**Hand-over note: driverless pallet truck**

The customer supplies driverless transport to warehouse integrators. They want a low-lift pallet truck AGV, sold as a finished truck without scanners, because each integrator fits its own. They expect 200 a year.

**Work**
- Carry 2,000 kg, load centre 600 mm from the load face.
- Lift at least 100 mm within 5 s, with heel and tip level within 5 mm.
- Pallets are 1,200 × 1,000 mm with 100 mm openings, and have no bottom boards across the forks. The stations fix the forks at 1,150 mm long and 680 mm over their outsides.
- Find the pallet openings, and notice anything ahead of the fork tips.
- Drive at 1 m/s or more, loaded, on 2% ramps.

**Site**
- Dry indoor concrete, with bumps up to 8 mm.
- Turn within a 1.6 m radius.
- At most 1,850 mm long, 760 mm wide, 1,650 mm high and 500 kg.

**Power**
- Their 48 V supply is sized for 2.9 kW of motors.
- Four hours of mixed work per charge.
- One person changes the battery by hand, lifting no more than 20 kg at a time.

**People**
- Someone on foot must be able to take over. The hand control must stand a 400 N pull.
- It must stop and hold without power. ISO 3691-4 applies.

**What integrators add**
- A navigation scanner, on a plate 1.3 to 1.6 m above the floor.
- A safety scanner at each corner of the end away from the forks, seated no higher than 150 mm.
- A front camera of up to 0.5 kg.
- All three scanners plug into 8-pole M12 sockets.

We are a plate and sheet-metal shop that also welds, turns and mills. At this volume we make no casting patterns or injection moulds.

The designer's answer:

**What 2,000 kg asks of the truck**

I size the drive for 2,500 kg in all. Rolling and a 2% ramp need 2,500 × 9.81 × 0.04 = 980 N. The ram lifts the payload and about 200 kg of frame and batteries: 21.6 kN.

**1. One steered drive wheel, far from the load**

- Two fixed drive wheels could only turn the truck about their own axle. The fork rollers, 1.2 m away with some 15 kN on them, would be dragged sideways.
- One wheel steered ±90° lets the truck turn about the rollers instead.
- A sprung castor on each side, with 10 mm of travel, steadies the body and leaves the drive wheel its load over bumps.

**2. One ram and a parallelogram, not a ram in each fork**

- A ram in a fork would need 35 kN (decision 4). At 190 bar that is a 48 mm bore, and the fork is only about 40 mm deep inside.
- One upright 45 mm ram stands between the batteries. 21.6 kN over 1,590 mm² is 136 bar, and the relief valve opens at 190.
- Two levers and two upper links, 117 mm between pins, keep the load frame upright through 115 mm of lift. The frame moves 21 mm fore and aft on the way.

**3. Wheel arms longer than the lift demands**

- At full lift the arm's pivot is 175 mm above the floor and the roller centre 32 mm, so an arm under 143 mm cannot reach. I take 148 mm.
- The arm then stands at 75°, and the rollers move back from 935 to 828 mm ahead of the load face. They carry 80% of the payload there, about 4.2 kN each with the frame. They are rated at 5.9 kN.
- Two rollers on a rocking bogie share each fork's load.

**4. Pull rods that hide in the forks**

- With the forks down, each rod pulls 7.4 kN × 145 / 30.5 mm = 35 kN.
- Two S355 bars, 15 × 32 mm, bow 15 mm below the line of pull to stay under the fork top. That gives 36 MPa of tension and 103 MPa of bending.
- The rod pin's bush bears 35 kN / (22 × 25) = 64 MPa, so the heavily loaded bushes are POM-lined and greased.
- A turnbuckle levels each tip: one flat moves it about 2 mm.

**5. Forks as ribbed channels**

- The top is at 85 mm for the 100 mm opening. Each fork is a 5 mm S355 channel with two 20 mm ribs.
- With the payload alone, spread evenly, the moment near the root slots is 7.0 kN × 0.865 m − 8.5 N/mm × (1.08 m)² / 2 ≈ 1.1 kN·m. Over 18 cm³ that is about 60 MPa.

**6. Drive and steering**

| Axis | Needed | Given |
|---|---|---|
| Traction | 980 N | 127 N·m / 0.105 m = 1,210 N rated, 2,670 N peak |
| Steering at standstill | 7.5 kN × 0.6 × 25 mm = 113 N·m, briefly | 108 N·m rated, 220 N·m peak |
| Lift | 21.6 kN | 25 kN rated, 30 kN at relief |

- Traction is a 1.5 kW motor through 28:1. Steering is a 200 W servo through a 40:1 gearbox and a 5:1 gear pair.
- At peak, the steering pinion's tooth force is 44 N·m / 18 mm = 2.4 kN, or 2.6 kN on the shaft. The gearbox bearings take 3.2 kN at mid shaft. The teeth work 7 mm further out, which uses up part of that margin.
- The slewing ring sits on a 20 mm deck. A 2.67 kN push at the floor tilts it with 0.7 kN·m, which adds 1.7 kN to the worst of its eight M10 screws.

**7. Batteries behind the load face**

- One 48 V pack would weigh 34 kg. Two 24 V lithium iron phosphate packs in series weigh 17 kg each and have handles.
- They stand in the box that joins the forks, one on each side of the ram.

**8. A tiller that steers by wire**

- A tiller geared to the wheel would swing about in automatic running. This one turns an angle sensor, and stops at 65°, short of the posts.
- A 400 N pull at the grips puts 400 × 263 / 22 = 4.8 kN on the 10 mm stop pin, or 40 MPa on the two ears.
- The traction brake is applied by springs and released by hand for towing. The pump's check valve holds the load.

**9. Electronics overhead**

- Two posts carry a box with its underside at 1,085 mm, 46 mm above the upright tiller. It holds the navigation controller, and the scanner's stand is on its roof.
- A camera under the lower rail between the posts looks for the pallet openings. A photocell in each tip looks ahead.

**Making**

- Plates and sheet: laser cut, with the thick linkage plates, ribs and deck plasma cut; bent where needed, then welded. Bends keep inside radii of about one thickness; the large curves of the chassis wall, skirt and tiller base are rolled.
- Pivot holes in welded parts are reamed or bored in line after welding, so weld distortion does not set their alignment. The ring seat is milled after welding too.
- Linkage pins: 42CrMo4, turned or cut from bar, hardened and ground. Only the upper links turn on welded S355 stubs.
- Steering gears: hobbed, with induction-hardened teeth.
- Hood: ABS. The wall is bent hot and the top vacuum formed, then cemented together. In one piece, its upright walls would have no draft.
- Bought: drive unit, slewing ring, servo, ram, power pack, castors, rollers, batteries, controllers and tiller head. No made piece needs a casting pattern or an injection mould.

**Cables and hose**

- Battery and fork-tip cables take up the lift in loops behind the ram. Two steel shields keep them off the moving box.
- Tip cables run in a tube along each fork. The gantry cable runs inside a post.
- The motor cables hang in a loop for steering. One hose joins pump and ram.

**Assembly**

1. Weld, ream and coat the frames. Mill the ring seat.
2. Fit castors, slewing ring, drive unit and ram to the chassis.
3. Build the linkage into the load frame from below, choosing shims for side play.
4. Pin the frames together and fit the upper links.
5. Fit servo, power pack, electrical panel and tiller.
6. Fit batteries, cables, hood and lid, then the gantry.
7. Prop the forks up and level the tips.

**Service**

- The lid has one screw, and the battery clamp two.
- The hood slides off away from the forks, past the tiller.
- Fourteen nipples grease the linkage.

**Check against the brief**

- Payload 2,000 kg: met in the parts worked out above, at up to 139 MPa against a yield of 355; an overload test of the whole truck, and fatigue of the rod threads and welds, to be tested.
- Lift: met, 115 mm. At 35 mm/s it takes 3.3 s; pump speed under load to be tested.
- Level within 5 mm: met unloaded, 2.3 mm at the very top and about 1 mm elsewhere; under load to be tested.
- Pallet and fork sizes: met, 1,150 mm long, 680 mm over the outsides and 85 mm high. Lowered, the rod ends hang only 11 mm above the floor, so boards across the forks stay forbidden.
- Finding pallets: to be tested. Noticing anything ahead of the tips: missed, as the photocells' two 2 mm beams see only what crosses them; the full-width detector described under ISO 3691-4 must do it.
- Speed: met, 1.17 m/s. The 2% ramp: met, 980 N of the 1,210 N rated.
- Bumps of 8 mm: the castors follow them, with 10 mm of travel; from rest at a square edge, the small fork rollers miss: the leading two need 2 × 3.7 kN × 0.88 = 6.5 kN, and the drive peaks at 2.67 kN. The drive wheel just misses there too: it needs 7.5 kN × 40 mm = 300 N·m, and peaks at 280 N·m. The buyer must be asked how steep the bumps are and whether the truck may stop against one; if so, rollers or drive must change. Climbing them at speed under load is to be tested.
- Turning radius: met, 1.44 m, also with the tiller lowered and turned to full lock, before scanners are fitted.
- Size: met, 1,644 × 690 × 1,456 mm, at the longest point of the lift and over the pin keepers; about 1,740 mm long with the tiller lowered.
- Mass: about 430 kg estimated; to be weighed.
- Motors: met, 1.5 + 1.2 + 0.2 = 2.9 kW at 48 V.
- Four hours: 2.4 kWh at an estimated 400 W average gives five to six; to be tested.
- Battery lift: met, 17 kg.
- Taking over on foot: met, with the tiller and a key selector for manual mode.
- 400 N on the tiller: met at the stop pin, whose ears yield at 235 MPa. Pulled sideways when lowered, the arm puts about 2.7 kN on one M6 stop screw, still to be worked out; the whole arm to be tested.
- Stopping and holding without power: met by the spring brake, 12 N·m × 28 / 0.105 m = 3,200 N against 490 N on the ramp, and the check valve; stopping distance to be tested.
- ISO 3691-4: missed at two places. The gaps between the rising box and the chassis open and close by 21 mm and are unguarded. Before release, flexible covers must keep fingers out of them at every height; their folds and fixings are still to be worked out, and how they wear over 115 mm of lift has to be tested. When the truck drives forks first, only the two tip photocells look ahead, and they are not safety devices. By then a safety-rated detector, its type and place still open, must also watch the full width ahead of truck and load and open the stop chain, muted only at a crawl while the truck picks up or sets down a pallet. The rest of the truck takes 14 inputs of the safety controller, so it has 20: six and a socket stay free for the detector's output pair and the signals that mute it. The model still lacks the covers and the detector. The rest is to be assessed with the scanners, a warning lamp and a sounder fitted.
- Scanner places: met, with the plate at 1,453 mm, the corner seats at 103 mm and three M12 sockets.
- Front camera: met, with a bracket on the roof: 5 N on 3 mm steel and two M5 screws.

design.py (build123d, millimetres) builds the pieces and their assembly, and ends with product, the parts list, where each made piece names the folder of its shop programs. Part 1 of 5:

FILE: design.py
"""Low-lift pallet AGV: drive chassis with tiller, load frame with two forks, sensor gantry.

x runs from the lowered load face toward the fork tips. Pieces of the load frame are sized as lowered.
"""
from math import acos, asin, atan2, cos, degrees, hypot, pi, radians, sin, sqrt, tan

from build123d import *


SIDES = (-1, 1)
LEAD = 0.5  # lead-in of bores
RUN = 0.04  # f7 play, taken off each pin
TIGHT = 0.02  # N7 seats and pressed pins
CLEAR = {3: 3.4, 4: 4.5, 5: 5.5, 6: 6.6, 8: 9, 10: 11}
CLINCH_HOLE = {4: 5.4, 5: 6.4}
SINK = 2.24  # countersunk head, in diameters

# Forks: for 1200 x 1000 pallets with 100 mm openings and no bottom boards across them
FORK_LENGTH, FORK_WIDTH, FORK_SPREAD, FORK_TOP, FORK_T = 1150, 160, 680, 85, 5
FORK_Y = (FORK_SPREAD - FORK_WIDTH) / 2
FORK_UNDER = FORK_TOP - FORK_T
TIP_X, TIP_WIDTH, TIP_SLOPE = 1075, 60, 6.5
NOSE_Z, NOSE_SILL, NOSE_OPEN = 44, 62, 1122
WINDOW_X, WINDOW_SIZE = 959.5, (119, 110)
SLOT_X, SLOT_SIZE, SLOT_PITCH = 850.5, (43, 22), 53
ROOT_SLOT, ROOT_SLOT_Y, ROOT_SLOT_WIDTH = 139, 23, 22
NOTCH_X = 1052
CONDUIT, CONDUIT_WALL, CONDUIT_LENGTH, CONDUIT_Z = 12, 1.5, 1040, 46
CONDUIT_Y = FORK_Y - (FORK_WIDTH + CONDUIT) / 2
RIB_T, RIB_Y, RIB_END, RIB_BOTTOM = 20, 48, 740, 41
PAD_T, PAD_ENDS, BEAM_T = 10, (-150, 105), 12
TIP_SENSOR, TIP_SENSOR_D, SENSOR_TAB_X, SENSOR_TAB_T = (1140, 67), 8, 1110, 6  # x and z of the lens

# Battery box
BOX_HALF, BOX_DEPTH, BOX_TOP, BOX_T, BOX_R = 293, 150, 579, 6, 7.5
BOX_WING, BOX_NOTCH = 300, (-186, 16)
BOX_SIDE_END = -176
BACK_T, FLOOR_T, FLOOR_Z, TUNNEL, WEB_T = 10, 12, 125, 51, 8
CHEEK_T, CHEEK_KNEE, CHEEK_TOP_Y, HEEL_FACE = 6, 245, 325, FORK_SPREAD / 2 - 1
SEAM = [(-BOX_T, 76), (-72, 76), (-80, 88), (-BOX_DEPTH, 88)]
HEAD_Z, HEAD_T, CLAMP_X, CLAMP_Y, CLAMP_T = 480, 12, -75, 30, 6
BATTERY, BATTERY_PLAY, GUIDE_T, GUIDE_Y = (127, 160, 349), 1.5, 4, (74, 196)
BATTERY_TOP, HEAD_TOP = FLOOR_Z + FLOOR_T + BATTERY[2], HEAD_Z + HEAD_T
GLAND_X, GLAND_Y, PILOT_Y, BOX_FUSE_X, BATTERY_PAD_Y = -34, 15, 38, -116, 72
ISOLATOR_X, CHARGE_X, PORT_Z, PORT_D, PORT_PITCH, PORT_DEPTH = -108, -50, 535, 44, 60, 40  # in the far side of the box
PORT_SCREWS = [(x, PORT_Z + s * PORT_PITCH / 2) for x in (ISOLATOR_X, CHARGE_X) for s in SIDES]
BATTERY_Y = TUNNEL + WEB_T + BATTERY_PLAY + BATTERY[1] / 2
WEB_Y = (TUNNEL + WEB_T / 2, TUNNEL + 1.5 * WEB_T + BATTERY[1] + 2 * BATTERY_PLAY)
LID_T, LID_HALF, LID_TOP, LID_KNEE, LID_SLOPE, LID_SCREW = 2, 289, 608, -53, 7.5, (-GUIDE_Y[0], 589)
HANDLE_PITCH, HANDLE_Y, LID_HANDLE, HOOD_HANDLE = 64, 250, 38, -304

# Lift linkage: levers and upper links make a parallelogram; a crank on each lever pulls a wheel fork down
LIFT_STROKE, LIFT_NOW = 115, 56
LEVER_PIVOT, HEEL_PIVOT, LINK_RISE = (-195, 100), (-88, 52), 329
LEVER_T, LEVER_PIN, CRANK, CRANK_ANGLE, SHAFT_AT, SHAFT_D, SHAFT_SEAT = 25, 25, 36, 55, 62, 38, 30
HEEL_SPACER_D, PIVOT_SHIM, SIDE_PLAY, NIPPLE_D = 29, 2, 0.5, 6
LINK_T, LINK_Y, LINK_PIN, LINK_FLOAT, WASHER_T, STUB_COLLARS = 12, 257, 20, 2.5, 3, (36, 54)
LINK_UNDER, LINK_OVER = 76, 51  # room for the raised links: under their pins in the box back, over them in the back plate
WHEEL_PIVOT, WHEEL_ARM = (790, 60), 148
WHEEL_CRANK, WHEEL_CRANK_ANGLE = 32, -64
WHEEL_PIN, ARM_T, ARM_Y, LUG_T, WHEEL_WEB_T = 20, 12, 55, 20, 10
WHEEL_LUG_Y = ARM_Y - (ARM_T + LUG_T) / 2
WHEEL_SHIM = FORK_WIDTH / 2 - FORK_T - PAD_T - ARM_Y - ARM_T / 2 - SIDE_PLAY  # takes up the scatter of plates, bends and welds
ROD_PIN, EYE_PIN, EYE_R, BAR_T, BAR_DEPTH = 22, 18, 18, 15, 32
BLOCK, BLOCK_DEPTH, BLOCK_AT, BLOCK_LENGTH = 30, 40, 530, 60
ROD_THREAD, ROD_ENGAGED, ROD_NUT, ROD_NUT_D, ROD_NUT_SLOT, ROD_ADJUST = 24, 30, 10, 42, 5, 6
BUCKLE_HEX, BUCKLE_LENGTH, BUCKLE_STUB, BUCKLE_TAPPED = 32, 60, ROD_ENGAGED + ROD_NUT + ROD_ADJUST, 40
BUCKLE_AT = BLOCK_AT + BLOCK_LENGTH + ROD_NUT + ROD_ADJUST
STUD_D, STUD_AT, STUD_LENGTH, STUD_THREAD, EYE_T, EYE_LENGTH = 25, BUCKLE_AT + BUCKLE_LENGTH - ROD_ENGAGED, 132, 54, 15, 146
ROLLER_D, ROLLER_WIDTH, ROLLER_PITCH, HUB_D, AXLE_D, AXLE_SHOULDER = 64, 75, 68, 50, 20, 25
BOGIE_T, TRUNNION_D, SHIM_T = 8, 16, 1.5
AXLE_SOCKET, AXLE_SCREW = 4, 6  # depth of an axle's seat in the bogie plate, and its thread
BOGIE_GAP, AXLE_SEAT = ROLLER_WIDTH + 2 * SHIM_T, ROLLER_WIDTH / 2 - 12
KEEPER_T, KEEPER_SCREW = 5, 21
RAM_X, RAM_FOOT, RAM_CLOSED, RAM_PIN, RAM_LUG_Y, RAM_LUG_T, RAM_PORT = -112, 200, 250, 18, 22, 12, 145

LEVER = hypot(HEEL_PIVOT[0] - LEVER_PIVOT[0], HEEL_PIVOT[1] - LEVER_PIVOT[1])


def polar(radius, angle, about=(0, 0)):
    return about[0] + radius * cos(radians(angle)), about[1] + radius * sin(radians(angle))


def lever_angle(lift):
    return degrees(asin((HEEL_PIVOT[1] + lift - LEVER_PIVOT[1]) / LEVER))


def drift(lift):
    """How far the load frame moves along x as it rises."""
    return polar(LEVER, lever_angle(lift), LEVER_PIVOT)[0] - HEEL_PIVOT[0]


def arm_angle(lift):
    return -degrees(asin((WHEEL_PIVOT[1] + lift - ROLLER_D / 2) / WHEEL_ARM))


def ram_length(lift):
    return hypot(drift(lift), RAM_CLOSED + lift)


def raised(x, z):
    return x + drift(LIFT_NOW), z + LIFT_NOW


LEVER_NOW, ARM_NOW = lever_angle(LIFT_NOW), arm_angle(LIFT_NOW)
LINK_PIVOT, LINK_HEEL = ((x, z + LINK_RISE) for x, z in (LEVER_PIVOT, HEEL_PIVOT))
ROD_ROOT = polar(CRANK, LEVER_NOW + CRANK_ANGLE, raised(*HEEL_PIVOT))
ROD_EYE = polar(WHEEL_CRANK, ARM_NOW + WHEEL_CRANK_ANGLE, raised(*WHEEL_PIVOT))
ROD_LENGTH = hypot(ROD_EYE[0] - ROD_ROOT[0], ROD_EYE[1] - ROD_ROOT[1])
ROD_NOW = degrees(atan2(ROD_EYE[1] - ROD_ROOT[1], ROD_EYE[0] - ROD_ROOT[0]))
BOGIE_AT = polar(WHEEL_ARM, ARM_NOW, raised(*WHEEL_PIVOT))
RAM_HEAD = raised(RAM_X, RAM_FOOT + RAM_CLOSED)
RAM_LEAN = -degrees(atan2(drift(LIFT_NOW), RAM_CLOSED + LIFT_NOW))


def bogie_turn(lift):
    """How far the pull rod turns the wheel fork against a level bogie; the tips keep within 1 mm of the heels' height, and 2.3 at the very top."""
    x, z = polar(CRANK, lever_angle(lift) + CRANK_ANGLE, HEEL_PIVOT)
    span, slope = hypot(WHEEL_PIVOT[0] - x, WHEEL_PIVOT[1] - z), atan2(WHEEL_PIVOT[1] - z, WHEEL_PIVOT[0] - x)
    return ARM_NOW + WHEEL_CRANK_ANGLE + 180 - degrees(slope + acos((span ** 2 + WHEEL_CRANK ** 2 - ROD_LENGTH ** 2) / (2 * span * WHEEL_CRANK)))


# Drive chassis
WALL_HALF, WALL_FRONT, WALL_REAR, WALL_T, WALL_R = 283, -436, -169, 8, 80
WALL_BOTTOM, WALL_SILL, LIP_TOP, LIP_HALF = 62, 194, 255, 200
WALL_EDGE = (-261, -243)  # the edge that the hood meets, at the sill and at the top
WALL_IN = WALL_HALF - WALL_T
WALL_CORNER = (WALL_FRONT + WALL_R, WALL_HALF - WALL_R)
PLATE_T, PLATE_TOP, PLATE_WINDOW, PLATE_WINDOW_Z = 12, 604, (110, 42, 10), 342
PLATE_X = WALL_REAR - PLATE_T
LUG_Y, LEVER_LUG_T = 239, 12
SHIELD_Y, SHIELD_T, SHIELD_END, SHIELD_HEIGHT, TIE_X, TIE_SECTION = 43, 3, -76, 84, (-155, -88), (4.8, 1.2)  # the loom's way past the ram
POWER_BUNDLE, SIGNAL_BUNDLE = (8, 2), (4, 3)  # diameter and number of the cables on the near and the far shield
LIFT_SWITCHES = [(150, 75, -159), (150, 135, -165)]  # y, z and x of the sensing face
DECK_TOP, DECK_T, DECK_HOLE, HORN_AT = 260, 20, (-203, 118), (-212, 196)
SHELF_Z, SHELF_T, SHELF_END = 160, 12, -244
CASTOR_AT, CASTOR_D, CASTOR_TRAIL, CASTOR_HOLES = (-312, 202), 80, 26, (88, 80)
CASTOR_SWIVEL, CASTOR_SEATS, CASTOR_TRAVEL, CASTOR_STEM = 98, (106, SHELF_Z - 6), 10, 18
GUARD_X, GUARD_TOP, CHEEK_END_T = (-244, -171), 297, 4
SKIRT_HALF, SKIRT_FRONT, SKIRT_R, SKIRT_HEIGHT, SKIRT_T, SKIRT_FLOOR_T = 338, -484, 130, 30, 12, 12
SCANNER_PAD_T, SCANNER_Z, SCANNER_TOP, SCANNER_T, SCANNER_HOLES = 12, 100, 172, 3, (32, 148)
SCANNER_HALF, SCANNER_SCREW = 36, (28, 114)
SENSOR_SOCKET, SCANNER_SOCKET = 16, (134, 205)  # thread, and y and z in the front of the wall
BRIDGE_T, BRIDGE_TOP, BRIDGE_SCREW_Z, BRIDGE_SCREW_Y = 8, 606, 572, (-150, -60, 60, 150)

# Hood
HOOD_T, HOOD_FRONT, HOOD_R, HOOD_CREASE, HOOD_TOP, HOOD_GAP, HOOD_SLOT = 4, -428, 75, 589, 610, 1.5, 85
HOOD_HALF = WALL_HALF - 1  # it slides in between the post pads
HOOD_SLOT_END, HOOD_SCREW, COVER_SCREW = -322, (-205, 179), (-205, 60)
HOOD_TAB, HOOD_TAB_T, LIMITER = (160, 280), 6, 8
STRAP_LENGTH, STRAP_LAP, STRAP_X, STRAP_Y = 80, 20, -300, (-150, -50, 50, 150)
STOP_AT, KEY_AT, MODE_AT, SWITCH_HOLE = (-296, 200), (-290, 156), (-290, 118), 22.5
HOOD_SWITCHES = (STOP_AT, KEY_AT, MODE_AT)

# Traction and steering
STEER_X, DRIVE_D, DRIVE_WIDTH, DRIVE_RATIO, WHEEL_PCD = -301, 210, 70, 28, 76
BEVEL_RATIO, LAYSHAFT_Y, SPUR_Z, SPUR_WIDTH = 8, 56, 219, 11
RING_D, RING_SPLIT, RING_BORE, RING_HEIGHT, RING_STEP, OUTER_PCD, INNER_PCD = 226, 181, 130, 30, 3, 206, 152
RING_SEAT_D, RING_SEAT_DEPTH, DECK_BORE = RING_D + 4, 2, 183
RING_Z = DECK_TOP - RING_SEAT_DEPTH
MODULE, GEAR_TEETH, PINION_TEETH, GEAR_WIDTH, BACKLASH = 2, 90, 18, 20, 0.15
GEAR_Z = RING_Z + RING_STEP + RING_HEIGHT
PINION_Y = -MODULE * (GEAR_TEETH + PINION_TEETH) / 2
PINION_BORE, PINION_WIDTH, PINION_LENGTH, PINION_HUB, PINION_SCREW, KEY = 16, 22, 34, 30, 28, 5
STEER_POST, POST_SPIGOT, SPIGOT_SEAT, STEER_PLATE_T, STEER_WASHER_T = 68, 14, 5, 8, 4
STEER_FRAME, STEER_GEARBOX, STEER_PILOT, STEER_JOURNAL, SERVO_PCD, RING_DOWEL = 70, 96, 50, 20, 75, 8
RING_DOWELS = [(0, s * OUTER_PCD / 2) for s in SIDES]
STEER_POSTS = [(-48, -140), (48, -140), (0, -172)]
STEER_SWITCHES, VANES, VANE_T = [polar(97, 240), polar(97, 300)], (30, 150), 3
MOTOR_Z, MOTOR_LENGTH, BRAKE_LENGTH, ENCODER_LENGTH = 313, 150, 38, 22
MOTOR_TOP = MOTOR_Z + MOTOR_LENGTH + BRAKE_LENGTH + ENCODER_LENGTH
PACK_AT, PACK_Z, PACK_BRACKET_T, PACK_FOOT, PACK_PITCH = (-315, 196), 390, 5, 32, 60

# Electrics: place on the panel (y, z), size, and pitch of the screws
PANEL_T, PANEL_SIZE, PANEL_Z, PANEL_HOLES = 6, (480, 188), 462, (136, 170)
PANEL_LEG = (62, 284)  # inner edge and foot of a leg, on each side of the window
PANEL_X = PLATE_X - PANEL_T
UNIT_FLANGE = 5
UNITS = {
    "Traction controller": ((-160, 492), (150, 116, 44), (134, 100)),
    "Main contactor": ((-186, 398), (66, 44, 48), (54, 0)),
    "Pump contactor": ((205, 398), (66, 44, 48), (54, 0)),
    "Fuse": ((-106, 398), (76, 28, 48), (62, 0)),
    "Fuse block": ((-186, 318), (76, 56, 48), (62, 0)),
    "Converter": ((0, 518), (120, 60, 30), (106, 0)),
    "Steering driver": ((0, 440), (120, 72, 32), (106, 0)),
    "Safety controller": ((122, 402), (88, 56, 36), (74, 0)),
}
DUCT_Z, DUCT_SIZE, DUCT_T, DUCT_SCREW_Y = 379, (112, 40, 30), 1.5, 36
PUMP_Z, PUMP_LANES = 366, (6, 14.5)  # the pump's two leads: their height, and how far they lie off the panel
LOOM_CLIP_Y, LOOM_CLIP_FOOT, LOOM_CLIP_T = (-92, 96), 13, 2.4
DUCT_SCREWS = [(s * DUCT_SCREW_Y, DUCT_Z) for s in SIDES]
LOOM_SCREWS = [(y, PUMP_Z - LOOM_CLIP_FOOT) for y in LOOM_CLIP_Y]
BOARD_AT, BOARD_SIZE, BOARD_HOLES, BOARD_T, STANDOFF = (150, 490), (130, 100), (120, 90), 1.6, 14
SOCKETS = {  # on the board
    "key": (-46, 40), "angle": (-32, 40), "tiller": (-15, 40), "brake": (0, 40), "traction": (21, 40), "charger": (43, 40), "mode": (-42, 26),
    "trunk": (-56, 4), "supply": (55, 24), "steering": (55, 4), "main coil": (55, -14), "precharge": (54, -28), "safety power": (-5, -18), "safety": (22, -18),
    "pump coil": (-48, -40), "valve": (-38, -40), "horn": (-28, -40), "bottom": (-17, -40), "top": (-5, -40),
    "left": (7, -40), "right": (19, -40), "far tip": (31, -40), "near tip": (43, -40),
}
SAFETY_SOCKETS = {"stop": (-20, 18), "power": (0, 18), "signals": (20, 18), "far scanner": (-12, -18), "near scanner": (12, -18), "spare": (0, 0)}

# Gantry
POST_X, POST_SIZE, POST_WALL, POST_Z, POST_TOP, CAP_T = -234, (50, 30), 4, 452, 1316, 3
POST_PAD_T, FOOT_T, FOOT_Z, FOOT_HOLES, FOOT_CABLE = 10, 4, 497.5, (67, 50), (-230, 14)
POST_IN = WALL_HALF + POST_PAD_T + FOOT_T
POST_SLOT, POST_SLOT_Z = (84, 32), 1023
RAIL_HEIGHT, RAIL_WALL, RAIL_Z, RAIL_SCREW_Y, SPACER_T = 25, 3, (1167.5, 1303.5), 160, 10
RAIL_CABLE_Y, CABLE_HOLE, POST_CABLE = 196, 14, (24, 18)
CASE_BACK = POST_X - POST_SIZE[0] / 2 - SPACER_T
CASE_FRONT, CASE_HALF, CASE_BOTTOM, CASE_TOP, CASE_T, CASE_LIP = -403, 222, 1085, 1389, 2, 24
COVER_SCREWS = [(y, z) for y in (-190, 0, 190) for z in (CASE_BOTTOM + 15, CASE_TOP - 15)]
CARRIER_T, CAMERA_CABLE_Z = 8, 1134
AERIAL_AT, AERIAL_STUD = (-302, 1126), 14
CASE_UNITS = {
    "Navigation controller": ((-55, 1238), (200, 110, 55), (186, 90)),
    "Network switch": ((115, 1238), (96, 100, 32), (82, 0)),
}
LIDAR_X, LIDAR_POST, LIDAR_TOP, LIDAR_HOLE, BRACKET_T = -305, 25, 1453, (12, 16), 3
LIDAR_SOCKET = (-350, -80)  # in the roof of the case, clear of the stand
LIDAR_SCREWS = [(LIDAR_X + x, y) for x in (-20, 20) for y in (-32, 32)]
FRONT_BRACKET_X, FRONT_BRACKET_HALF, FRONT_BRACKET_TOP, FRONT_PIVOT = -398, 45, 1456, (-418, 1437)
FRONT_SCREWS = [(-378, y) for y in (-24, 24)]
CAMERA_LEAN, CAMERA_AIM, CAMERA_TRIM = 8, 30, 8  # its case leans back; its lens looks down, and is trimmed each way
CAMERA_HALF, CAMERA_SCREWS, CAMERA_FACE_SCREWS = 34, [(-230, 1139), (-226, 1125)], [(-206, y, 1142) for y in (-22, 0, 22)]

# Tiller
TILLER_X, HINGE_AT, TILLER_SWING, TILLER_TOP, HUB_R = -275, (-262, 720), 85, 857, 44
HOUSING_D, HOUSING_Z, HOUSING_TOP, HOUSING_FLANGE, HOUSING_PCD = 58, 589, 646, 96, 78
SPINDLE_TOP, SPINDLE_THREAD, SPINDLE_END, SPINDLE_HEX, HEX_Z = 654, 567, 548, 21, 580
CAM_T, CAM_WIDTH, CAM_REACH = 10, 18, 46
TILLER_TURN = 65  # each way; the angle sensor is scaled to give the wheel its 90 degrees
STOP_SCREWS = [polar((CAM_WIDTH + 10) / 2, 180 - s * (TILLER_TURN + 90), polar(37, 180 - s * TILLER_TURN)) for s in SIDES]  # their heads are 10 across
DRAG_BORE, DRAG_WASHER_T, DRAG_ROOM = 40, 1, 2
EAR_T, EAR_Y, BASE_X, ARM_TUBE, ARM_TUBE_Z, TUBE_WALL, WRAP_T = 6, 16, (-301, -250), (25, 40), 767, 2, 2
HINGE_PIN, STOP_PIN, STOP_R, ANCHOR, HEAD_SCREW_Z, PIN_WASHER_T = 12, 10, 22, polar(41, 275), 838, 1.2
ARM_HALF, PIN_TAPPED = ARM_TUBE[1] / 2 + EAR_T, 18
ARM_SWITCH, ARM_SWITCH_Y, ARM_SWITCH_SCREWS, BRAKE_NOTCHES = (8, 8, 40), 13, (12, 32), (98, 185)
SPRING_COIL, SPRING_WIRE, SPRING_WIDTH, SLEEVE_D = 70, 4, 24.5, 55


# Sketch helpers

def outline(*corners):
    """A face through corners (x, y), or (x, y, radius) where they are rounded."""
    runs = []
    for k, corner in enumerate(corners):
        before, at, after = (Vector(*corners[(k + step) % len(corners)][:2]) for step in (-1, 0, 1))
        radius = corner[2] if len(corner) > 2 else 0
        a, b = (before - at).normalized(), (after - at).normalized()
        half = radians(a.get_angle(b)) / 2
        reach = radius / tan(half)
        runs.append((at + a * reach, at + (a + b).normalized() * (radius / sin(half) - radius), at + b * reach) if radius else (at,))
    return chained(runs)


def lobes(*circles):
    """A face whose edge runs like a belt, anticlockwise, round circles (x, y, radius); a negative radius is a hollow."""
    headings = []
    for (x0, y0, r0), (x1, y1, r1) in zip(circles, circles[1:] + circles[:1]):
        headings.append(degrees(atan2(y1 - y0, x1 - x0) - asin((r1 - r0) / hypot(x1 - x0, y1 - y0))))
    runs = []
    for k, (x, y, r) in enumerate(circles):
        sweep = (headings[k] - headings[k - 1]) % 360 - (360 if r < 0 else 0)
        runs.append([Vector(*polar(r, headings[k - 1] - 90 + sweep * part, (x, y))) for part in ((0, 0.5, 1) if r else (0,))])
    return chained(runs)


def chained(runs):
    """Joins points and three-point arcs by straight lines into a face."""
    edges = []
    for run, following in zip(runs, runs[1:] + runs[:1]):
        if len(run) == 3:
            edges.append(Edge.make_three_point_arc(*run))
        if (following[0] - run[-1]).length > 1e-6:
            edges.append(Edge.make_line(run[-1], following[0]))
    face = Face(Wire(edges))
    return face if face.normal_at().Z > 0 else -face


def strip(path, thickness, radius):
    """The section of a bent sheet that lies to the left of path; radius is the inside one."""
    points = [Vector(*p) for p in path]
    lefts = [Vector(0, 0, 1).cross(b - a).normalized() for a, b in zip(points, points[1:])]
    near, far = [], []
    for at, a, b in zip(points, lefts[:1] + lefts, lefts + lefts[-1:]):
        turn = a.cross(b).Z
        other = at + (a + b) * (thickness / (1 + a.dot(b)))
        near.append((at.X, at.Y, 0 if abs(turn) < 1e-9 else radius + thickness * (turn > 0)))
        far.append((other.X, other.Y, 0 if abs(turn) < 1e-9 else radius + thickness * (turn < 0)))
    return outline(*near, *far[::-1])


def both_sides(*corners):
    """The corners of one half, followed by their mirror images."""
    return [*corners, *[(-c[0], *c[1:]) for c in corners[::-1]]]


def both_ends(*corners):
    """The mirror images of the corners (diameter, z) of one end, followed by these."""
    return [*[(d, -z) for d, z in corners[::-1]], *corners]


def turned(*corners):
    """The half section of a round piece, through (diameter, z)."""
    return Plane.XZ * outline(*[(d / 2, *rest) for d, *rest in corners])


def teeth(count):
    """An involute spur gear, 20 degrees, with a tooth on +x."""
    pitch = MODULE * count / 2
    base, root, tip = pitch * cos(radians(20)), pitch - 1.25 * MODULE, pitch + MODULE
    involute = lambda r: degrees(tan(acos(base / r)) - acos(base / r))
    half = lambda r: degrees((pi * MODULE / 2 - BACKLASH) / 2 / pitch) + involute(pitch) - involute(max(r, base))
    low = max(root, base)
    runs = []
    for k in range(count):
        for way, radii in ((-1, (low, (low + tip) / 2, tip)), (1, (tip, (low + tip) / 2, low))):
            flank = [[Vector(*polar(r, 360 * k / count + way * half(r))) for r in radii]]
            foot = [[Vector(*polar(root, 360 * k / count + way * half(root)))]] if low > root else []
            runs += foot + flank if way < 0 else flank + foot
    return chained(runs)


def rims(builder, diameter):
    """The round edges of that diameter."""
    return [e for e in builder.edges().filter_by(GeomType.CIRCLE) if abs(e.radius - diameter / 2) < 1e-4]


def grid(pitch):
    """The corners of a rectangle about the origin; two points if it has no height."""
    return sorted({(x * pitch[0] / 2, y * pitch[1] / 2) for x in SIDES for y in SIDES})


def circle_of(pcd, count, start):
    return [polar(pcd / 2, start + 360 * k / count) for k in range(count)]


def side_plane(y):
    """A sketch in x and z at y; it extrudes toward -y."""
    return Plane.XZ.offset(-y)


ON_Z = (Align.CENTER, Align.CENTER, Align.MIN)
UNDER_Z = (Align.CENTER, Align.CENTER, Align.MAX)
CUT = Mode.SUBTRACT


# Forks

def make_fork_channel():
    half = FORK_WIDTH / 2
    with BuildPart() as channel:
        with BuildSketch(Plane.YZ):
            add(strip([(half, 30), (half, FORK_TOP), (-half, FORK_TOP), (-half, 30)], FORK_T, FORK_T))
        extrude(amount=TIP_X)
        with BuildSketch(Plane.XZ):  # the sides deepen at the wheel fork; the notch lets the tip cable in
            add(outline((0, 0), (TIP_X, 0), (TIP_X, 43), (NOTCH_X + 6, 42), (NOTCH_X + 6, 53, 5), (NOTCH_X - 6, 53, 5), (NOTCH_X - 6, 41),
                        (935, 34, 400), (835, 34, 200), (770, 39, 200), (0, 39)))
            with Locations(WHEEL_PIVOT):
                Circle((WHEEL_PIN + 3) / 2)
        extrude(amount=half, both=True, mode=CUT)
        with BuildSketch(Plane.XY.offset(FORK_TOP)):
            with Locations((WINDOW_X, 0)):
                RectangleRounded(*WINDOW_SIZE, 3)
            with Locations((SLOT_X, 0)), GridLocations(0, SLOT_PITCH, 1, 3):
                RectangleRounded(*SLOT_SIZE, 2.5)
            with GridLocations(0, 2 * ROOT_SLOT_Y, 1, 2):
                RectangleRounded(2 * ROOT_SLOT, ROOT_SLOT_WIDTH, 2.5)
        extrude(amount=-FORK_T, mode=CUT)
    return channel.part


def make_tip_plate():
    length = (FORK_LENGTH - TIP_X) / cos(radians(TIP_SLOPE))
    with BuildPart() as plate:
        with BuildSketch():
            add(outline((0, 2 - FORK_WIDTH / 2), (4, 2 - FORK_WIDTH / 2), (length - 1, 1 - TIP_WIDTH / 2, 8),
                        (length - 1, TIP_WIDTH / 2 - 1, 8), (4, FORK_WIDTH / 2 - 2), (0, FORK_WIDTH / 2 - 2)))
        extrude(amount=FORK_T)
    return plate.part


def make_nose_band():
    start, half, end = TIP_X + 2.85, FORK_WIDTH / 2, TIP_WIDTH / 2
    top = lambda x: FORK_UNDER - (x - TIP_X) * tan(radians(TIP_SLOPE))
    with BuildPart() as band:
        with BuildSketch(Plane.XY.offset(NOSE_Z)):
            add(strip([(start, -half), (FORK_LENGTH, -end), (FORK_LENGTH, end), (start, half)], FORK_T, FORK_T))
        extrude(amount=NOSE_SILL - NOSE_Z)
        for side in SIDES:  # the legs carry the tip plate
            along = Vector(FORK_LENGTH - start, side * (end - half)).normalized()
            leg = Plane((start, side * half, 0), along, along.cross(Vector(0, 0, 1)))
            reach = (NOSE_OPEN - start) / along.X
            with BuildSketch(leg):
                add(outline((0, NOSE_SILL), (reach, NOSE_SILL), (reach, top(NOSE_OPEN)), (0, top(start))))
            extrude(amount=side * FORK_T)
    return band.part


def make_sensor_tab():
    """Hangs under the tip plate; M8 x 1."""
    top = FORK_UNDER - (SENSOR_TAB_X - TIP_X) * tan(radians(TIP_SLOPE))
    with BuildPart() as tab:
        with BuildSketch(Plane.YZ):
            add(outline(*both_sides((16, TIP_SENSOR[1] - 12, 6), (16, top))))
            with Locations((0, TIP_SENSOR[1])):
                Circle(TIP_SENSOR_D / 2, mode=CUT)
        extrude(amount=-SENSOR_TAB_T)
    return tab.part


def make_conduit():
    with BuildPart() as conduit:
        with BuildSketch(Plane.YZ):
            Rectangle(CONDUIT, CONDUIT)
            Rectangle(CONDUIT - 2 * CONDUIT_WALL, CONDUIT - 2 * CONDUIT_WALL, mode=CUT)
        extrude(amount=CONDUIT_LENGTH)
    return conduit.part


def make_fork_rib():
    """Stiffens the fork and carries the heel pin behind the load face."""
    x, z = HEEL_PIVOT
    with BuildPart() as rib:
        with BuildSketch(Plane.XZ):
            add(outline((x - 24, z - 24, 16), (x + 24, z - 24, 40), (-10, RIB_BOTTOM, 80), (RIB_END - 40, RIB_BOTTOM, 20), (RIB_END, FORK_UNDER - 16),
                        (RIB_END, FORK_UNDER), (-BOX_T, FORK_UNDER), (-BOX_T, FLOOR_Z), (x - 24, FLOOR_Z)))
            with Locations(HEEL_PIVOT):
                Circle(LEVER_PIN / 2, mode=CUT)
        extrude(amount=RIB_T / 2, both=True)
        chamfer(rims(rib, LEVER_PIN), LEAD)
    return rib.part


PAD_UNDER = -21


def make_pivot_pad():
    """Carries the wheel pin, and the fork's bending on from where the ribs end; greased from below."""
    (front, rear), low, top = PAD_ENDS, PAD_UNDER, FORK_UNDER - FORK_T - WHEEL_PIVOT[1]
    with BuildPart() as pad:
        with BuildSketch(Plane.XZ):
            add(outline((front, top), (front, low + 14, 3), (front + 40, low, 20), (rear, low, 5), (rear, top)))
            Circle((WHEEL_PIN + 3) / 2, mode=CUT)
        extrude(amount=PAD_T / 2, both=True)
        chamfer(rims(pad, WHEEL_PIN + 3), LEAD)
        Cylinder(NIPPLE_D / 2, -low, align=UNDER_Z, mode=CUT)
    return pad.part


# Battery box

def make_box_shell():
    bend, wide = BOX_HALF - BOX_R - BOX_T, FORK_SPREAD / 2
    opening = RIB_Y + RIB_T / 2
    with BuildPart() as shell:
        with BuildSketch(Plane.XY.offset(BOX_WING)):
            add(strip([(BOX_SIDE_END, -BOX_HALF), (0, -BOX_HALF), (0, BOX_HALF), (BOX_SIDE_END, BOX_HALF)], BOX_T, BOX_R))
        extrude(amount=BOX_TOP - BOX_WING)
        with BuildSketch(Plane.YZ):  # the load face flares out to the forks
            add(outline(*both_sides((148, 68, 6), (160, 36), (FORK_Y - opening, 36), (FORK_Y - opening, FORK_UNDER), (FORK_Y + opening, FORK_UNDER),
                                    (FORK_Y + opening, 36), (wide, 36), (wide, CHEEK_KNEE, 12), (CHEEK_TOP_Y + 1, BOX_WING - 4, 10),
                                    (bend - 4, BOX_WING - 4, 1.9), (bend - 4, BOX_WING, 1.9), (bend, BOX_WING), (bend, BOX_WING + 1))))
            with Locations(*[(s * FORK_Y + t * ROOT_SLOT_Y, FORK_UNDER) for s in SIDES for t in SIDES]):
                RectangleRounded(ROOT_SLOT_WIDTH, 18, 2.5, mode=CUT)
            with Locations(*[(s * CONDUIT_Y, CONDUIT_Z) for s in SIDES]):
                Circle(4, mode=CUT)
        extrude(amount=-BOX_T)
        with BuildSketch(Plane.XZ):
            with Locations((BOX_NOTCH[0], LINK_PIVOT[1])):
                Circle(BOX_NOTCH[1])
        extrude(amount=BOX_HALF, both=True, mode=CUT)
        with BuildSketch(side_plane(BOX_HALF)):
            with Locations((ISOLATOR_X, PORT_Z), (CHARGE_X, PORT_Z)):
                Circle(PORT_D / 2)
            with Locations(*PORT_SCREWS):
                Circle(2.5)
        extrude(amount=BOX_T, mode=CUT)
    return shell.part


def cheek_section(top, inner):
    return strip([(FORK_SPREAD / 2, 30), (FORK_SPREAD / 2, CHEEK_KNEE), (CHEEK_TOP_Y, top), (inner, top)], CHEEK_T, BOX_R)


def make_far_box_cheek():
    with BuildPart() as cheek:
        with BuildSketch(Plane.YZ.offset(-BOX_T)):
            add(cheek_section(BOX_WING, BOX_HALF - BOX_T))
        extrude(amount=BOX_T - BOX_DEPTH)
        with BuildSketch(Plane.XZ):
            add(outline(*SEAM, (SEAM[-1][0], 0), (SEAM[0][0], 0)))
        extrude(amount=-FORK_SPREAD, mode=CUT)
    return cheek.part


def make_near_box_cheek():
    return mirror(make_far_box_cheek(), Plane.XZ)


def make_heel_plate():
    with BuildPart() as plate:
        with BuildSketch(Plane.XZ):
            add(outline(*SEAM, (SEAM[-1][0], 32, 14), (-60, 32, 200), (SEAM[0][0], 37)))
            with Locations(HEEL_PIVOT):
                Circle(LEVER_PIN / 2 + 0.5, mode=CUT)
                with Locations((-KEEPER_SCREW, 0)):
                    Circle(2.5, mode=CUT)
        extrude(amount=CHEEK_T / 2, both=True)
    return plate.part


def make_box_back():
    """The middle of its top edge stands up inside the lid."""
    inner, wide, link, top = BOX_HALF - BOX_T, FORK_SPREAD / 2 - CHEEK_T, LINK_HEEL[1], BOX_WING - CHEEK_T
    with BuildPart() as back:
        with BuildSketch(Plane.YZ):
            add(outline(*both_sides((TUNNEL, HEAD_Z - 2, 8), (TUNNEL, FLOOR_Z), (wide, FLOOR_Z), (wide, CHEEK_KNEE - 1, BOX_R), (CHEEK_TOP_Y - 4.6, top, BOX_R),
                                    (inner, top), (inner, link - LINK_UNDER), (LINK_Y - 23, link - LINK_UNDER, 6), (LINK_Y - 23, link + 60, 6), (inner, link + 60), (inner, BOX_TOP),
                                    (200, BOX_TOP), (190, BOX_TOP + 10))))
        extrude(amount=BACK_T)
    return back.part


def make_box_web():
    """Ties the floor to the head plate and walls a battery in; the holes let the pins through."""
    with BuildPart() as web:
        with BuildSketch(Plane.XZ):
            add(outline((-BOX_T, FLOOR_Z + FLOOR_T), (-BOX_T, HEAD_Z), (BACK_T - BOX_DEPTH, HEAD_Z), (BACK_T - BOX_DEPTH, FLOOR_Z + FLOOR_T)))
            with Locations(LINK_HEEL, (RAM_X, RAM_FOOT + RAM_CLOSED)):
                Circle(16, mode=CUT)
        extrude(amount=WEB_T / 2, both=True)
    return web.part


def make_heel_beam():
    with BuildPart() as beam:
        with BuildSketch(Plane.YZ):
            add(outline(*both_sides((FORK_Y - RIB_Y - RIB_T / 2, 68), (FORK_Y - RIB_Y - RIB_T / 2, FLOOR_Z))))
        extrude(amount=-BEAM_T)
    return beam.part


def make_box_floor():
    half, rear = FORK_SPREAD / 2 - CHEEK_T, BACK_T - BOX_DEPTH
    with BuildPart() as floor:
        with BuildSketch():
            add(outline((-BOX_T, -half), (-BOX_T, half), (rear, half), (rear, TUNNEL), (-24, TUNNEL, 8), (-24, -TUNNEL, 8), (rear, -TUNNEL), (rear, -half)))
        extrude(amount=FLOOR_T)
    return floor.part


BOX_FUSE_SCREWS = [(BOX_FUSE_X, y) for y, _ in grid(UNITS["Fuse"][2])]


def make_head_plate():
    """Takes the thrust of the ram into the box."""
    half = TUNNEL + WEB_T
    with BuildPart() as plate:
        with BuildSketch():
            add(outline((-BOX_T, -half), (-BOX_T, half), (BACK_T - BOX_DEPTH, half), (BACK_T - BOX_DEPTH, -half)))
            with Locations(*[(GLAND_X, s * GLAND_Y) for s in SIDES]):
                Circle(10, mode=CUT)
            with Locations((GLAND_X, PILOT_Y)):
                Circle(6, mode=CUT)
            with Locations(*BOX_FUSE_SCREWS):
                Circle(2.5, mode=CUT)
            with Locations(*[(CLAMP_X, s * CLAMP_Y) for s in SIDES]):
                Circle(4, mode=CUT)
        extrude(amount=HEAD_T)
    return plate.part


def make_ram_lug():
    high = HEAD_Z - RAM_FOOT - RAM_CLOSED
    with BuildPart() as lug:
        with BuildSketch(Plane.XZ):
            add(lobes((0, 0, 21), (18, high, 0), (-26, high, 0)))
            Circle(RAM_PIN / 2, mode=CUT)
        extrude(amount=RAM_LUG_T / 2, both=True)
        chamfer(rims(lug, RAM_PIN), LEAD)
    return lug.part


def link_stub(wall, collar, play):
    """A pin for an upper link, which has that play each way; its collar is welded to the wall in a jig."""
    shoulder, end, d = wall - LINK_Y - LINK_T / 2 - 1 - play, wall - LINK_Y + LINK_T / 2 + play, LINK_PIN - RUN
    with BuildPart() as stub:
        revolve(turned((8, 0), (collar - 1, 0), (collar, 0.5), (collar, shoulder - 0.5), (collar - 1, shoulder), (d, shoulder), (d, end - 1), (d - 2, end), (8, end)), Axis.Z)
    return stub.part


def make_box_stub():
    """The link floats on it, and takes up the scatter of the two frames' widths."""
    return link_stub(BOX_HALF - BOX_T, STUB_COLLARS[1], LINK_FLOAT)


def make_chassis_stub():
    return link_stub(WALL_IN, STUB_COLLARS[0], SIDE_PLAY)


def make_battery_clamp():
    with BuildPart() as clamp:
        with BuildSketch():
            RectangleRounded(40, 2 * BATTERY_PAD_Y + 22, 3)
            with GridLocations(0, 2 * CLAMP_Y, 1, 2):
                Circle(CLEAR[8] / 2, mode=CUT)
        extrude(amount=CLAMP_T)
    return clamp.part


def lid_line():
    front, rear = LID_T - BOX_T, -BOX_DEPTH - LID_T - 0.5
    return [(front, BOX_TOP), (front, LID_TOP), (LID_KNEE, LID_TOP), (rear, LID_TOP - (LID_KNEE - rear) * tan(radians(LID_SLOPE))), (rear, BOX_TOP)]


LID_HANDLES = [Location((LID_KNEE, s * HANDLE_Y, LID_TOP), (0, -LID_SLOPE, 0)) * Pos(-LID_HANDLE - 8, 0, 0) for s in SIDES]


def make_lid():
    with BuildPart() as lid:
        with BuildSketch(Plane.XZ):
            add(strip(lid_line(), LID_T, LID_T))
        extrude(amount=LID_HALF - LID_T, both=True)
        with Locations(*LID_HANDLES), GridLocations(HANDLE_PITCH, 0, 2, 1):
            Cylinder(CLEAR[4] / 2, 8, mode=CUT)
        with Locations(Location((LID_T - BOX_T, *LID_SCREW), (0, 90, 0))):
            Cylinder(CLEAR[4] / 2, 8, mode=CUT)
    return lid.part


def make_lid_end():
    line = lid_line()
    with BuildPart() as end:
        with BuildSketch(Plane.XZ):
            add(outline(line[0], *[(*p, 2 * LID_T) for p in line[1:-1]], line[-1]))
        extrude(amount=LID_T / 2, both=True)
    return end.part


def make_battery_guide():
    """Its head stands inside the lid; one takes the lid's screw."""
    with BuildPart() as guide:
        with BuildSketch(Plane.YZ):
            add(outline(*both_sides((15, FLOOR_Z + FLOOR_T), (15, LID_SCREW[1] + 9, 6))))
            with Locations((0, LID_SCREW[1])):
                Circle(2, mode=CUT)
        extrude(amount=-GUIDE_T)
    return guide.part


# Lift linkage

# The lever's pivots: centre, bore for the bush, radius of the boss, and the way of the grease nipple
LEVER_EYES = [((0, 0), LEVER_PIN + 3, 24, 265), ((LEVER, 0), LEVER_PIN + 3, 25, 315), (polar(CRANK, CRANK_ANGLE, (LEVER, 0)), ROD_PIN + 3, 23, 345)]
LEVER_NIPPLES = [Location(Plane((x, 0, z), z_dir=(dx, 0, dz))) * Pos(0, 0, boss) for (x, z), _, boss, way in LEVER_EYES for dx, dz in [polar(1, way)]]


def make_lever():
    with BuildPart() as lever:
        with BuildSketch(Plane.XZ):
            add(lobes(*[(*at, boss) for at, _, boss, _ in LEVER_EYES], (70, 86, -60)))
            for at, bore, *_ in [*LEVER_EYES, ((SHAFT_AT, 0), SHAFT_SEAT)]:
                with Locations(at):
                    Circle(bore / 2, mode=CUT)
        extrude(amount=LEVER_T / 2, both=True)
        chamfer([edge for bore in (LEVER_PIN + 3, ROD_PIN + 3, SHAFT_SEAT) for edge in rims(lever, bore)], LEAD)
        with Locations(*LEVER_NIPPLES):
            Cylinder(NIPPLE_D / 2, 30, mode=CUT)
    return lever.part


def make_lever_shaft():
    """Its shoulders space the levers; each spigot ends 5 mm inside its seat, for a plug weld."""
    shoulder, end, d = FORK_Y - LEVER_T / 2, FORK_Y + LEVER_T / 2 - 5, SHAFT_SEAT - RUN
    half = [(SHAFT_D, shoulder), (d, shoulder), (d, end - 1), (d - 2, end), (0, end)]
    with BuildPart() as shaft:
        revolve(turned(*both_ends(*half)), Axis.Z)
    return shaft.part


def make_heel_spacer():
    """Guides the lever between the ribs of the load frame, with shims behind it."""
    with BuildPart() as spacer:
        Cylinder(HEEL_SPACER_D / 2, RIB_Y - RIB_T / 2 - LEVER_T / 2 - PIVOT_SHIM - SIDE_PLAY, align=ON_Z)
        Hole(LEVER_PIN / 2 + 0.15)
    return spacer.part


def make_upper_link():
    with BuildPart() as link:
        with BuildSketch(Plane.XZ):
            add(lobes((0, 0, 21), (LEVER, 0, 21)))
            with Locations((0, 0), (LEVER, 0)):
                Circle((LINK_PIN + 3) / 2, mode=CUT)
        extrude(amount=LINK_T / 2, both=True)
        chamfer(rims(link, LINK_PIN + 3), LEAD)
    return link.part


def make_link_washer():
    with BuildPart() as washer:
        with BuildSketch():
            Circle(15)
            Circle(CLEAR[8] / 2, mode=CUT)
        extrude(amount=WASHER_T)
    return washer.part


def make_rod_bar():
    """Bowed down so that it stays under the top of the fork at full lift; two carry 35 kN at 140 MPa."""
    end, low = BLOCK_AT + BLOCK_LENGTH, 1 - BAR_DEPTH
    with BuildPart() as bar:
        with BuildSketch(Plane.XZ):
            add(lobes((-7, 4, 16.5), (0, 0, 20), (90, low + 60, 60), (260, low + 200, 200), (478, -213, -200), (end, -13, 0), (end, 13, 0),
                      (478, -187, 200), (260, 201, -200), (92, 61, -60), (0, 1, 20)))
            Circle(ROD_PIN / 2, mode=CUT)
        extrude(amount=BAR_T / 2, both=True)
        chamfer(rims(bar, ROD_PIN), LEAD)
    return bar.part


def make_rod_block():
    """Stands 7 mm over and under the bars, for four 6 mm fillets of its whole length: 35 MPa at the rated load."""
    with BuildPart() as block:
        Box(BLOCK, BLOCK_DEPTH, BLOCK_LENGTH, align=ON_Z)
        Hole(ROD_THREAD / 2)
    return block.part


BUCKLE_PROFILE = [(ROD_THREAD - 4, -BUCKLE_STUB), (ROD_THREAD, 2 - BUCKLE_STUB), (ROD_THREAD, 0), (BUCKLE_HEX, 0), (BUCKLE_HEX + 6, 3),
                  (BUCKLE_HEX + 6, BUCKLE_LENGTH - 3), (BUCKLE_HEX, BUCKLE_LENGTH)]


def make_turnbuckle():
    """M24 x 1.5, right-hand outside and left-hand inside. It is set from under the raised fork, between two locknuts; a flat moves the tip 2.3 mm."""
    with BuildPart() as buckle:
        with BuildSketch(Plane.XY.offset(-BUCKLE_STUB)):
            RegularPolygon(BUCKLE_HEX / 2, 6, major_radius=False)
        extrude(amount=BUCKLE_STUB + BUCKLE_LENGTH)
        revolve(turned((0, -BUCKLE_STUB), *BUCKLE_PROFILE, (0, BUCKLE_LENGTH)), Axis.Z, mode=Mode.INTERSECT)
        with Locations((0, 0, BUCKLE_LENGTH)):
            Hole(ROD_THREAD / 2, BUCKLE_TAPPED)
    return buckle.part


def make_rod_stud():
    """Left-hand M24 x 1.5 at one end, for the turnbuckle."""
    with BuildPart() as stud:
        revolve(turned((0, 0), (ROD_THREAD - 4, 0), (ROD_THREAD, 2), (ROD_THREAD, STUD_THREAD + 6), (STUD_D, STUD_THREAD + 10), (STUD_D, STUD_LENGTH), (0, STUD_LENGTH)), Axis.Z)
    return stud.part


def make_rod_eye():
    """9 mm of wall beside the pin, 14 mm beyond it."""
    with BuildPart() as eye:
        with BuildSketch(Plane.XZ):
            add(lobes((0, 0, EYE_R), (-EYE_LENGTH + 3, 8, 3), (-EYE_LENGTH + 3, -8, 3), (7, -2, EYE_R - 2)))
            Circle(EYE_PIN / 2, mode=CUT)
        extrude(amount=EYE_T / 2, both=True)
        chamfer(rims(eye, EYE_PIN), LEAD)
    return eye.part


def make_wheel_arm():
    with BuildPart() as arm:
        with BuildSketch(Plane.XZ):
            add(lobes((0, 0, 18.5), (82, -92, -85), (WHEEL_ARM, 0, 21), (80, -78, 104)))
            Circle(WHEEL_PIN / 2, mode=CUT)
            with Locations((WHEEL_ARM, 0)):
                Circle(TRUNNION_D / 2, mode=CUT)
        extrude(amount=ARM_T / 2, both=True)
        chamfer(rims(arm, WHEEL_PIN) + rims(arm, TRUNNION_D), LEAD)
        with Locations((0, 0, 0), (WHEEL_ARM, 0, 0)):
            Hole(2)
    return arm.part

def make_wheel_web():
    """Ties the two lugs together."""
    with BuildPart() as web:
        with Locations((45, 0, 8)):
            Box(54, 2 * WHEEL_LUG_Y - LUG_T, WHEEL_WEB_T)
    return web.part


def make_wheel_lug():
    """Lies flat on its arm and is welded along its edges, so that half the pull of the rod goes straight into each arm; its tail is a skid."""
    eye = polar(WHEEL_CRANK, WHEEL_CRANK_ANGLE)
    with BuildPart() as lug:
        with BuildSketch(Plane.XZ):
            add(lobes((0, 0, 15), (*polar(7, 190, eye), EYE_R), (*eye, EYE_R), (66, 8, 9)))
            Circle(WHEEL_PIN / 2, mode=CUT)
            with Locations(eye):
                Circle((EYE_PIN + 2) / 2, mode=CUT)
        extrude(amount=LUG_T / 2, both=True)
        chamfer(rims(lug, EYE_PIN + 2), LEAD)
    return lug.part


def make_bogie_plate():
    """The axles sit in two H7 seats of its inner face, which take the wheel load."""
    half = ROLLER_PITCH / 2
    with BuildPart() as plate:
        with BuildSketch():
            add(lobes((-half, 0, 22), (half, 0, 22)))
            Circle((TRUNNION_D + 2) / 2, mode=CUT)
        extrude(amount=-BOGIE_T)
        with GridLocations(ROLLER_PITCH, 0, 2, 1):
            CounterSinkHole(CLEAR[AXLE_SCREW] / 2, SINK * AXLE_SCREW / 2, counter_sink_angle=90)
        with BuildSketch(Plane.XY.offset(-BOGIE_T)):
            with GridLocations(ROLLER_PITCH, 0, 2, 1):
                Circle(AXLE_D / 2)
        extrude(amount=AXLE_SOCKET, mode=CUT)
        chamfer(rims(plate, TRUNNION_D + 2) + ShapeList(rims(plate, AXLE_D)).group_by(Axis.Z)[0], LEAD)
    return plate.part


def pin(diameter, length, *cross):
    """A plain pin from z = 0; cross: the places of the 4 mm holes for its spring pins."""
    with BuildPart() as part:
        Cylinder((diameter - RUN) / 2, length, align=ON_Z)
        chamfer(part.edges().filter_by(GeomType.CIRCLE), 1)
        for z in cross:
            with Locations((0, 0, z)):
                Cylinder(2, diameter, rotation=(90, 0, 0), mode=CUT)
    return part.part


TRUNNION_LENGTH = ARM_Y + ARM_T / 2 - BOGIE_GAP / 2
HEEL_PIN_LENGTH = HEEL_FACE - FORK_Y + RIB_Y + RIB_T / 2 + 4
LEVER_PIN_LENGTH = FORK_SPREAD / 2 - LUG_Y + LEVER_LUG_T / 2 + 2


def make_trunnion():
    """Pinned in the wheel arm; the bogie rocks on its inner end."""
    return pin(TRUNNION_D, TRUNNION_LENGTH, TRUNNION_LENGTH - ARM_T / 2)


def kept_pin(length):
    """Its outer end is tapped for the screw of its keeper."""
    with BuildPart() as part:
        add(pin(LEVER_PIN, length))
        with Locations((0, 0, length)):
            Hole(2.5, 14)
    return part.part


def make_heel_pin():
    return kept_pin(HEEL_PIN_LENGTH)


def make_wheel_pin():
    """Flush with the sides of the fork; a spring pin holds it in each arm."""
    return pin(WHEEL_PIN, FORK_WIDTH, *[FORK_WIDTH / 2 + s * ARM_Y for s in SIDES])


def make_lever_pin():
    return kept_pin(LEVER_PIN_LENGTH)


def make_keeper():
    with BuildPart() as keeper:
        with BuildSketch():
            add(lobes((0, 0, 15), (0, KEEPER_SCREW, 8.5)))
        extrude(amount=-KEEPER_T)
        with Locations((0, 0), (0, KEEPER_SCREW)):
            CounterSinkHole(CLEAR[5] / 2, SINK * 5 / 2, counter_sink_angle=90)
    return keeper.part


CLIP_GROOVE, CLIP_T, CIRCLIP_GROOVE, CIRCLIP_T, PIN_HEAD, PIN_TAIL = 12, 1.3, ROD_PIN - 1, 1.2, 3, 3
EYE_GRIP, RAM_GRIP, ROD_GRIP = 2 * WHEEL_LUG_Y + LUG_T + 0.5, 2 * RAM_LUG_Y + RAM_LUG_T + 0.5, BLOCK + 2 * BAR_T + 0.5
EYE_PIN_ENDS = [(-PIN_HEAD, -1), (EYE_GRIP + CLIP_T + 0.05 + PIN_TAIL, 1)]


def clevis_pin(diameter, grip, groove=CLIP_GROOVE, width=CLIP_T + 0.05):
    """A headed pin with a groove for its clip."""
    d, head, past = diameter - RUN, diameter + 4, grip + width
    with BuildPart() as part:
        revolve(turned((0, -PIN_HEAD), (head - 1, -PIN_HEAD), (head, 0.5 - PIN_HEAD), (head, 0), (d, 0), (d, grip), (groove, grip), (groove, past),
                       (d, past), (d, past + PIN_TAIL - 1), (d - 2, past + PIN_TAIL), (0, past + PIN_TAIL)), Axis.Z)
    return part.part


ROD_SEAT = (ROD_PIN + 2 * TIGHT, BAR_T - 1)


def make_rod_pin():
    """Pressed into the bar under its head, so that it turns in the bush only; a DIN 471 circlip secures it."""
    with BuildPart() as part:
        add(clevis_pin(ROD_PIN, ROD_GRIP, CIRCLIP_GROOVE, CIRCLIP_T + 0.1))
        Cylinder(ROD_SEAT[0] / 2, ROD_SEAT[1], align=ON_Z)
    return part.part


def make_eye_pin():
    """A nipple in each end greases the bush there, where the pin bends least."""
    with BuildPart() as part:
        add(clevis_pin(EYE_PIN, EYE_GRIP))
        for z, s in EYE_PIN_ENDS:
            with Locations(Plane((0, 0, z), z_dir=(0, 0, s))):
                Hole(NIPPLE_D / 2, 7)
                Hole(2.5, 18)
            with Locations((0, 0, EYE_GRIP / 2 + s * WHEEL_LUG_Y)):
                Cylinder(1.25, EYE_PIN, rotation=(90, 0, 0), mode=CUT)
    return part.part


def make_ram_pin():
    return clevis_pin(RAM_PIN, RAM_GRIP)


AXLE_END = BOGIE_GAP / 2 + AXLE_SOCKET - 0.3


def make_roller_axle():
    """Its ends are a sliding fit in the bogie plates, and stop 0.3 short of the seats' floors, so that the screws clamp the inner rings."""
    bearing, d = ROLLER_WIDTH / 2, AXLE_D - RUN
    half = [(AXLE_SHOULDER, AXLE_SEAT), (AXLE_D, AXLE_SEAT), (AXLE_D, bearing), (d, bearing), (d, AXLE_END - LEAD), (d - 2 * LEAD, AXLE_END), (0, AXLE_END)]
    with BuildPart() as axle:
        revolve(turned(*both_ends(*half)), Axis.Z)
        with Locations(*[Plane((0, 0, s * AXLE_END), z_dir=(0, 0, s)) for s in SIDES]):
            Hole(AXLE_SCREW / 2, 15)
    return axle.part


# Drive chassis

def nose_section(front, half, rear, radius, thickness):
    return strip([(rear, half), (front, half), (front, -half), (rear, -half)], thickness, radius - thickness)


def make_chassis_wall():
    with BuildPart() as wall:
        with BuildSketch(Plane.XY.offset(WALL_BOTTOM)):
            add(nose_section(WALL_FRONT, WALL_HALF, WALL_REAR, WALL_R, WALL_T))
        extrude(amount=BOX_TOP - WALL_BOTTOM)
        with BuildSketch(Plane.XZ):  # the seat of the hood, the castor window, and the holes of pin and cable
            add(outline((WALL_FRONT, WALL_SILL), (WALL_EDGE[0], WALL_SILL, 40), (WALL_EDGE[1], BOX_TOP), (WALL_FRONT, BOX_TOP)))
            with Locations((-298, 88.5)):
                RectangleRounded(96, 26, 4)
            with Locations(LEVER_PIVOT):
                Circle(LEVER_PIN / 2)
            with Locations((FOOT_CABLE[0], FOOT_Z)):
                Circle(FOOT_CABLE[1] / 2)
        extrude(amount=WALL_HALF, both=True, mode=CUT)
        with BuildSketch(Plane.YZ.offset(WALL_FRONT)):  # the lip that carries the deck
            add(outline(*both_sides((LIP_HALF, WALL_SILL), (LIP_HALF, LIP_TOP, 8))))
        extrude(amount=WALL_T)
        with BuildSketch(Plane.YZ.offset(WALL_FRONT)):
            with Locations(*[(s * SCANNER_SOCKET[0], SCANNER_SOCKET[1]) for s in SIDES]):
                Circle(SENSOR_SOCKET / 2)
        extrude(amount=WALL_T, mode=CUT)
    return wall.part


def make_back_plate():
    notch, link = LUG_Y - LEVER_LUG_T / 2, LINK_PIVOT[1]
    with BuildPart() as plate:
        with BuildSketch(Plane.YZ):
            add(outline(*both_sides((notch, WALL_BOTTOM), (notch, 155), (WALL_IN, 155), (WALL_IN, link - 38), (LINK_Y - 23, link - 38, 6), (LINK_Y - 23, link + LINK_OVER, 6),
                                    (WALL_IN, link + LINK_OVER), (WALL_IN, HOOD_CREASE - 4), (WALL_IN - 19, PLATE_TOP))))
            with Locations((0, PLATE_WINDOW_Z)):
                RectangleRounded(*PLATE_WINDOW, mode=CUT)
            with Locations(*[(y, z) for y, z, _ in LIFT_SWITCHES]):
                Circle(6, mode=CUT)
            with Locations(*[(y, BRIDGE_SCREW_Z) for y in BRIDGE_SCREW_Y]):
                Circle(4, mode=CUT)
            with Locations((0, PANEL_Z)), Locations(*grid(PANEL_HOLES)):
                Circle(3, mode=CUT)
        extrude(amount=PLATE_T)
    return plate.part


PACK_SCREWS = [(PACK_AT[0] + 50 + PACK_FOOT, PACK_AT[1] + s * PACK_PITCH / 2) for s in SIDES]
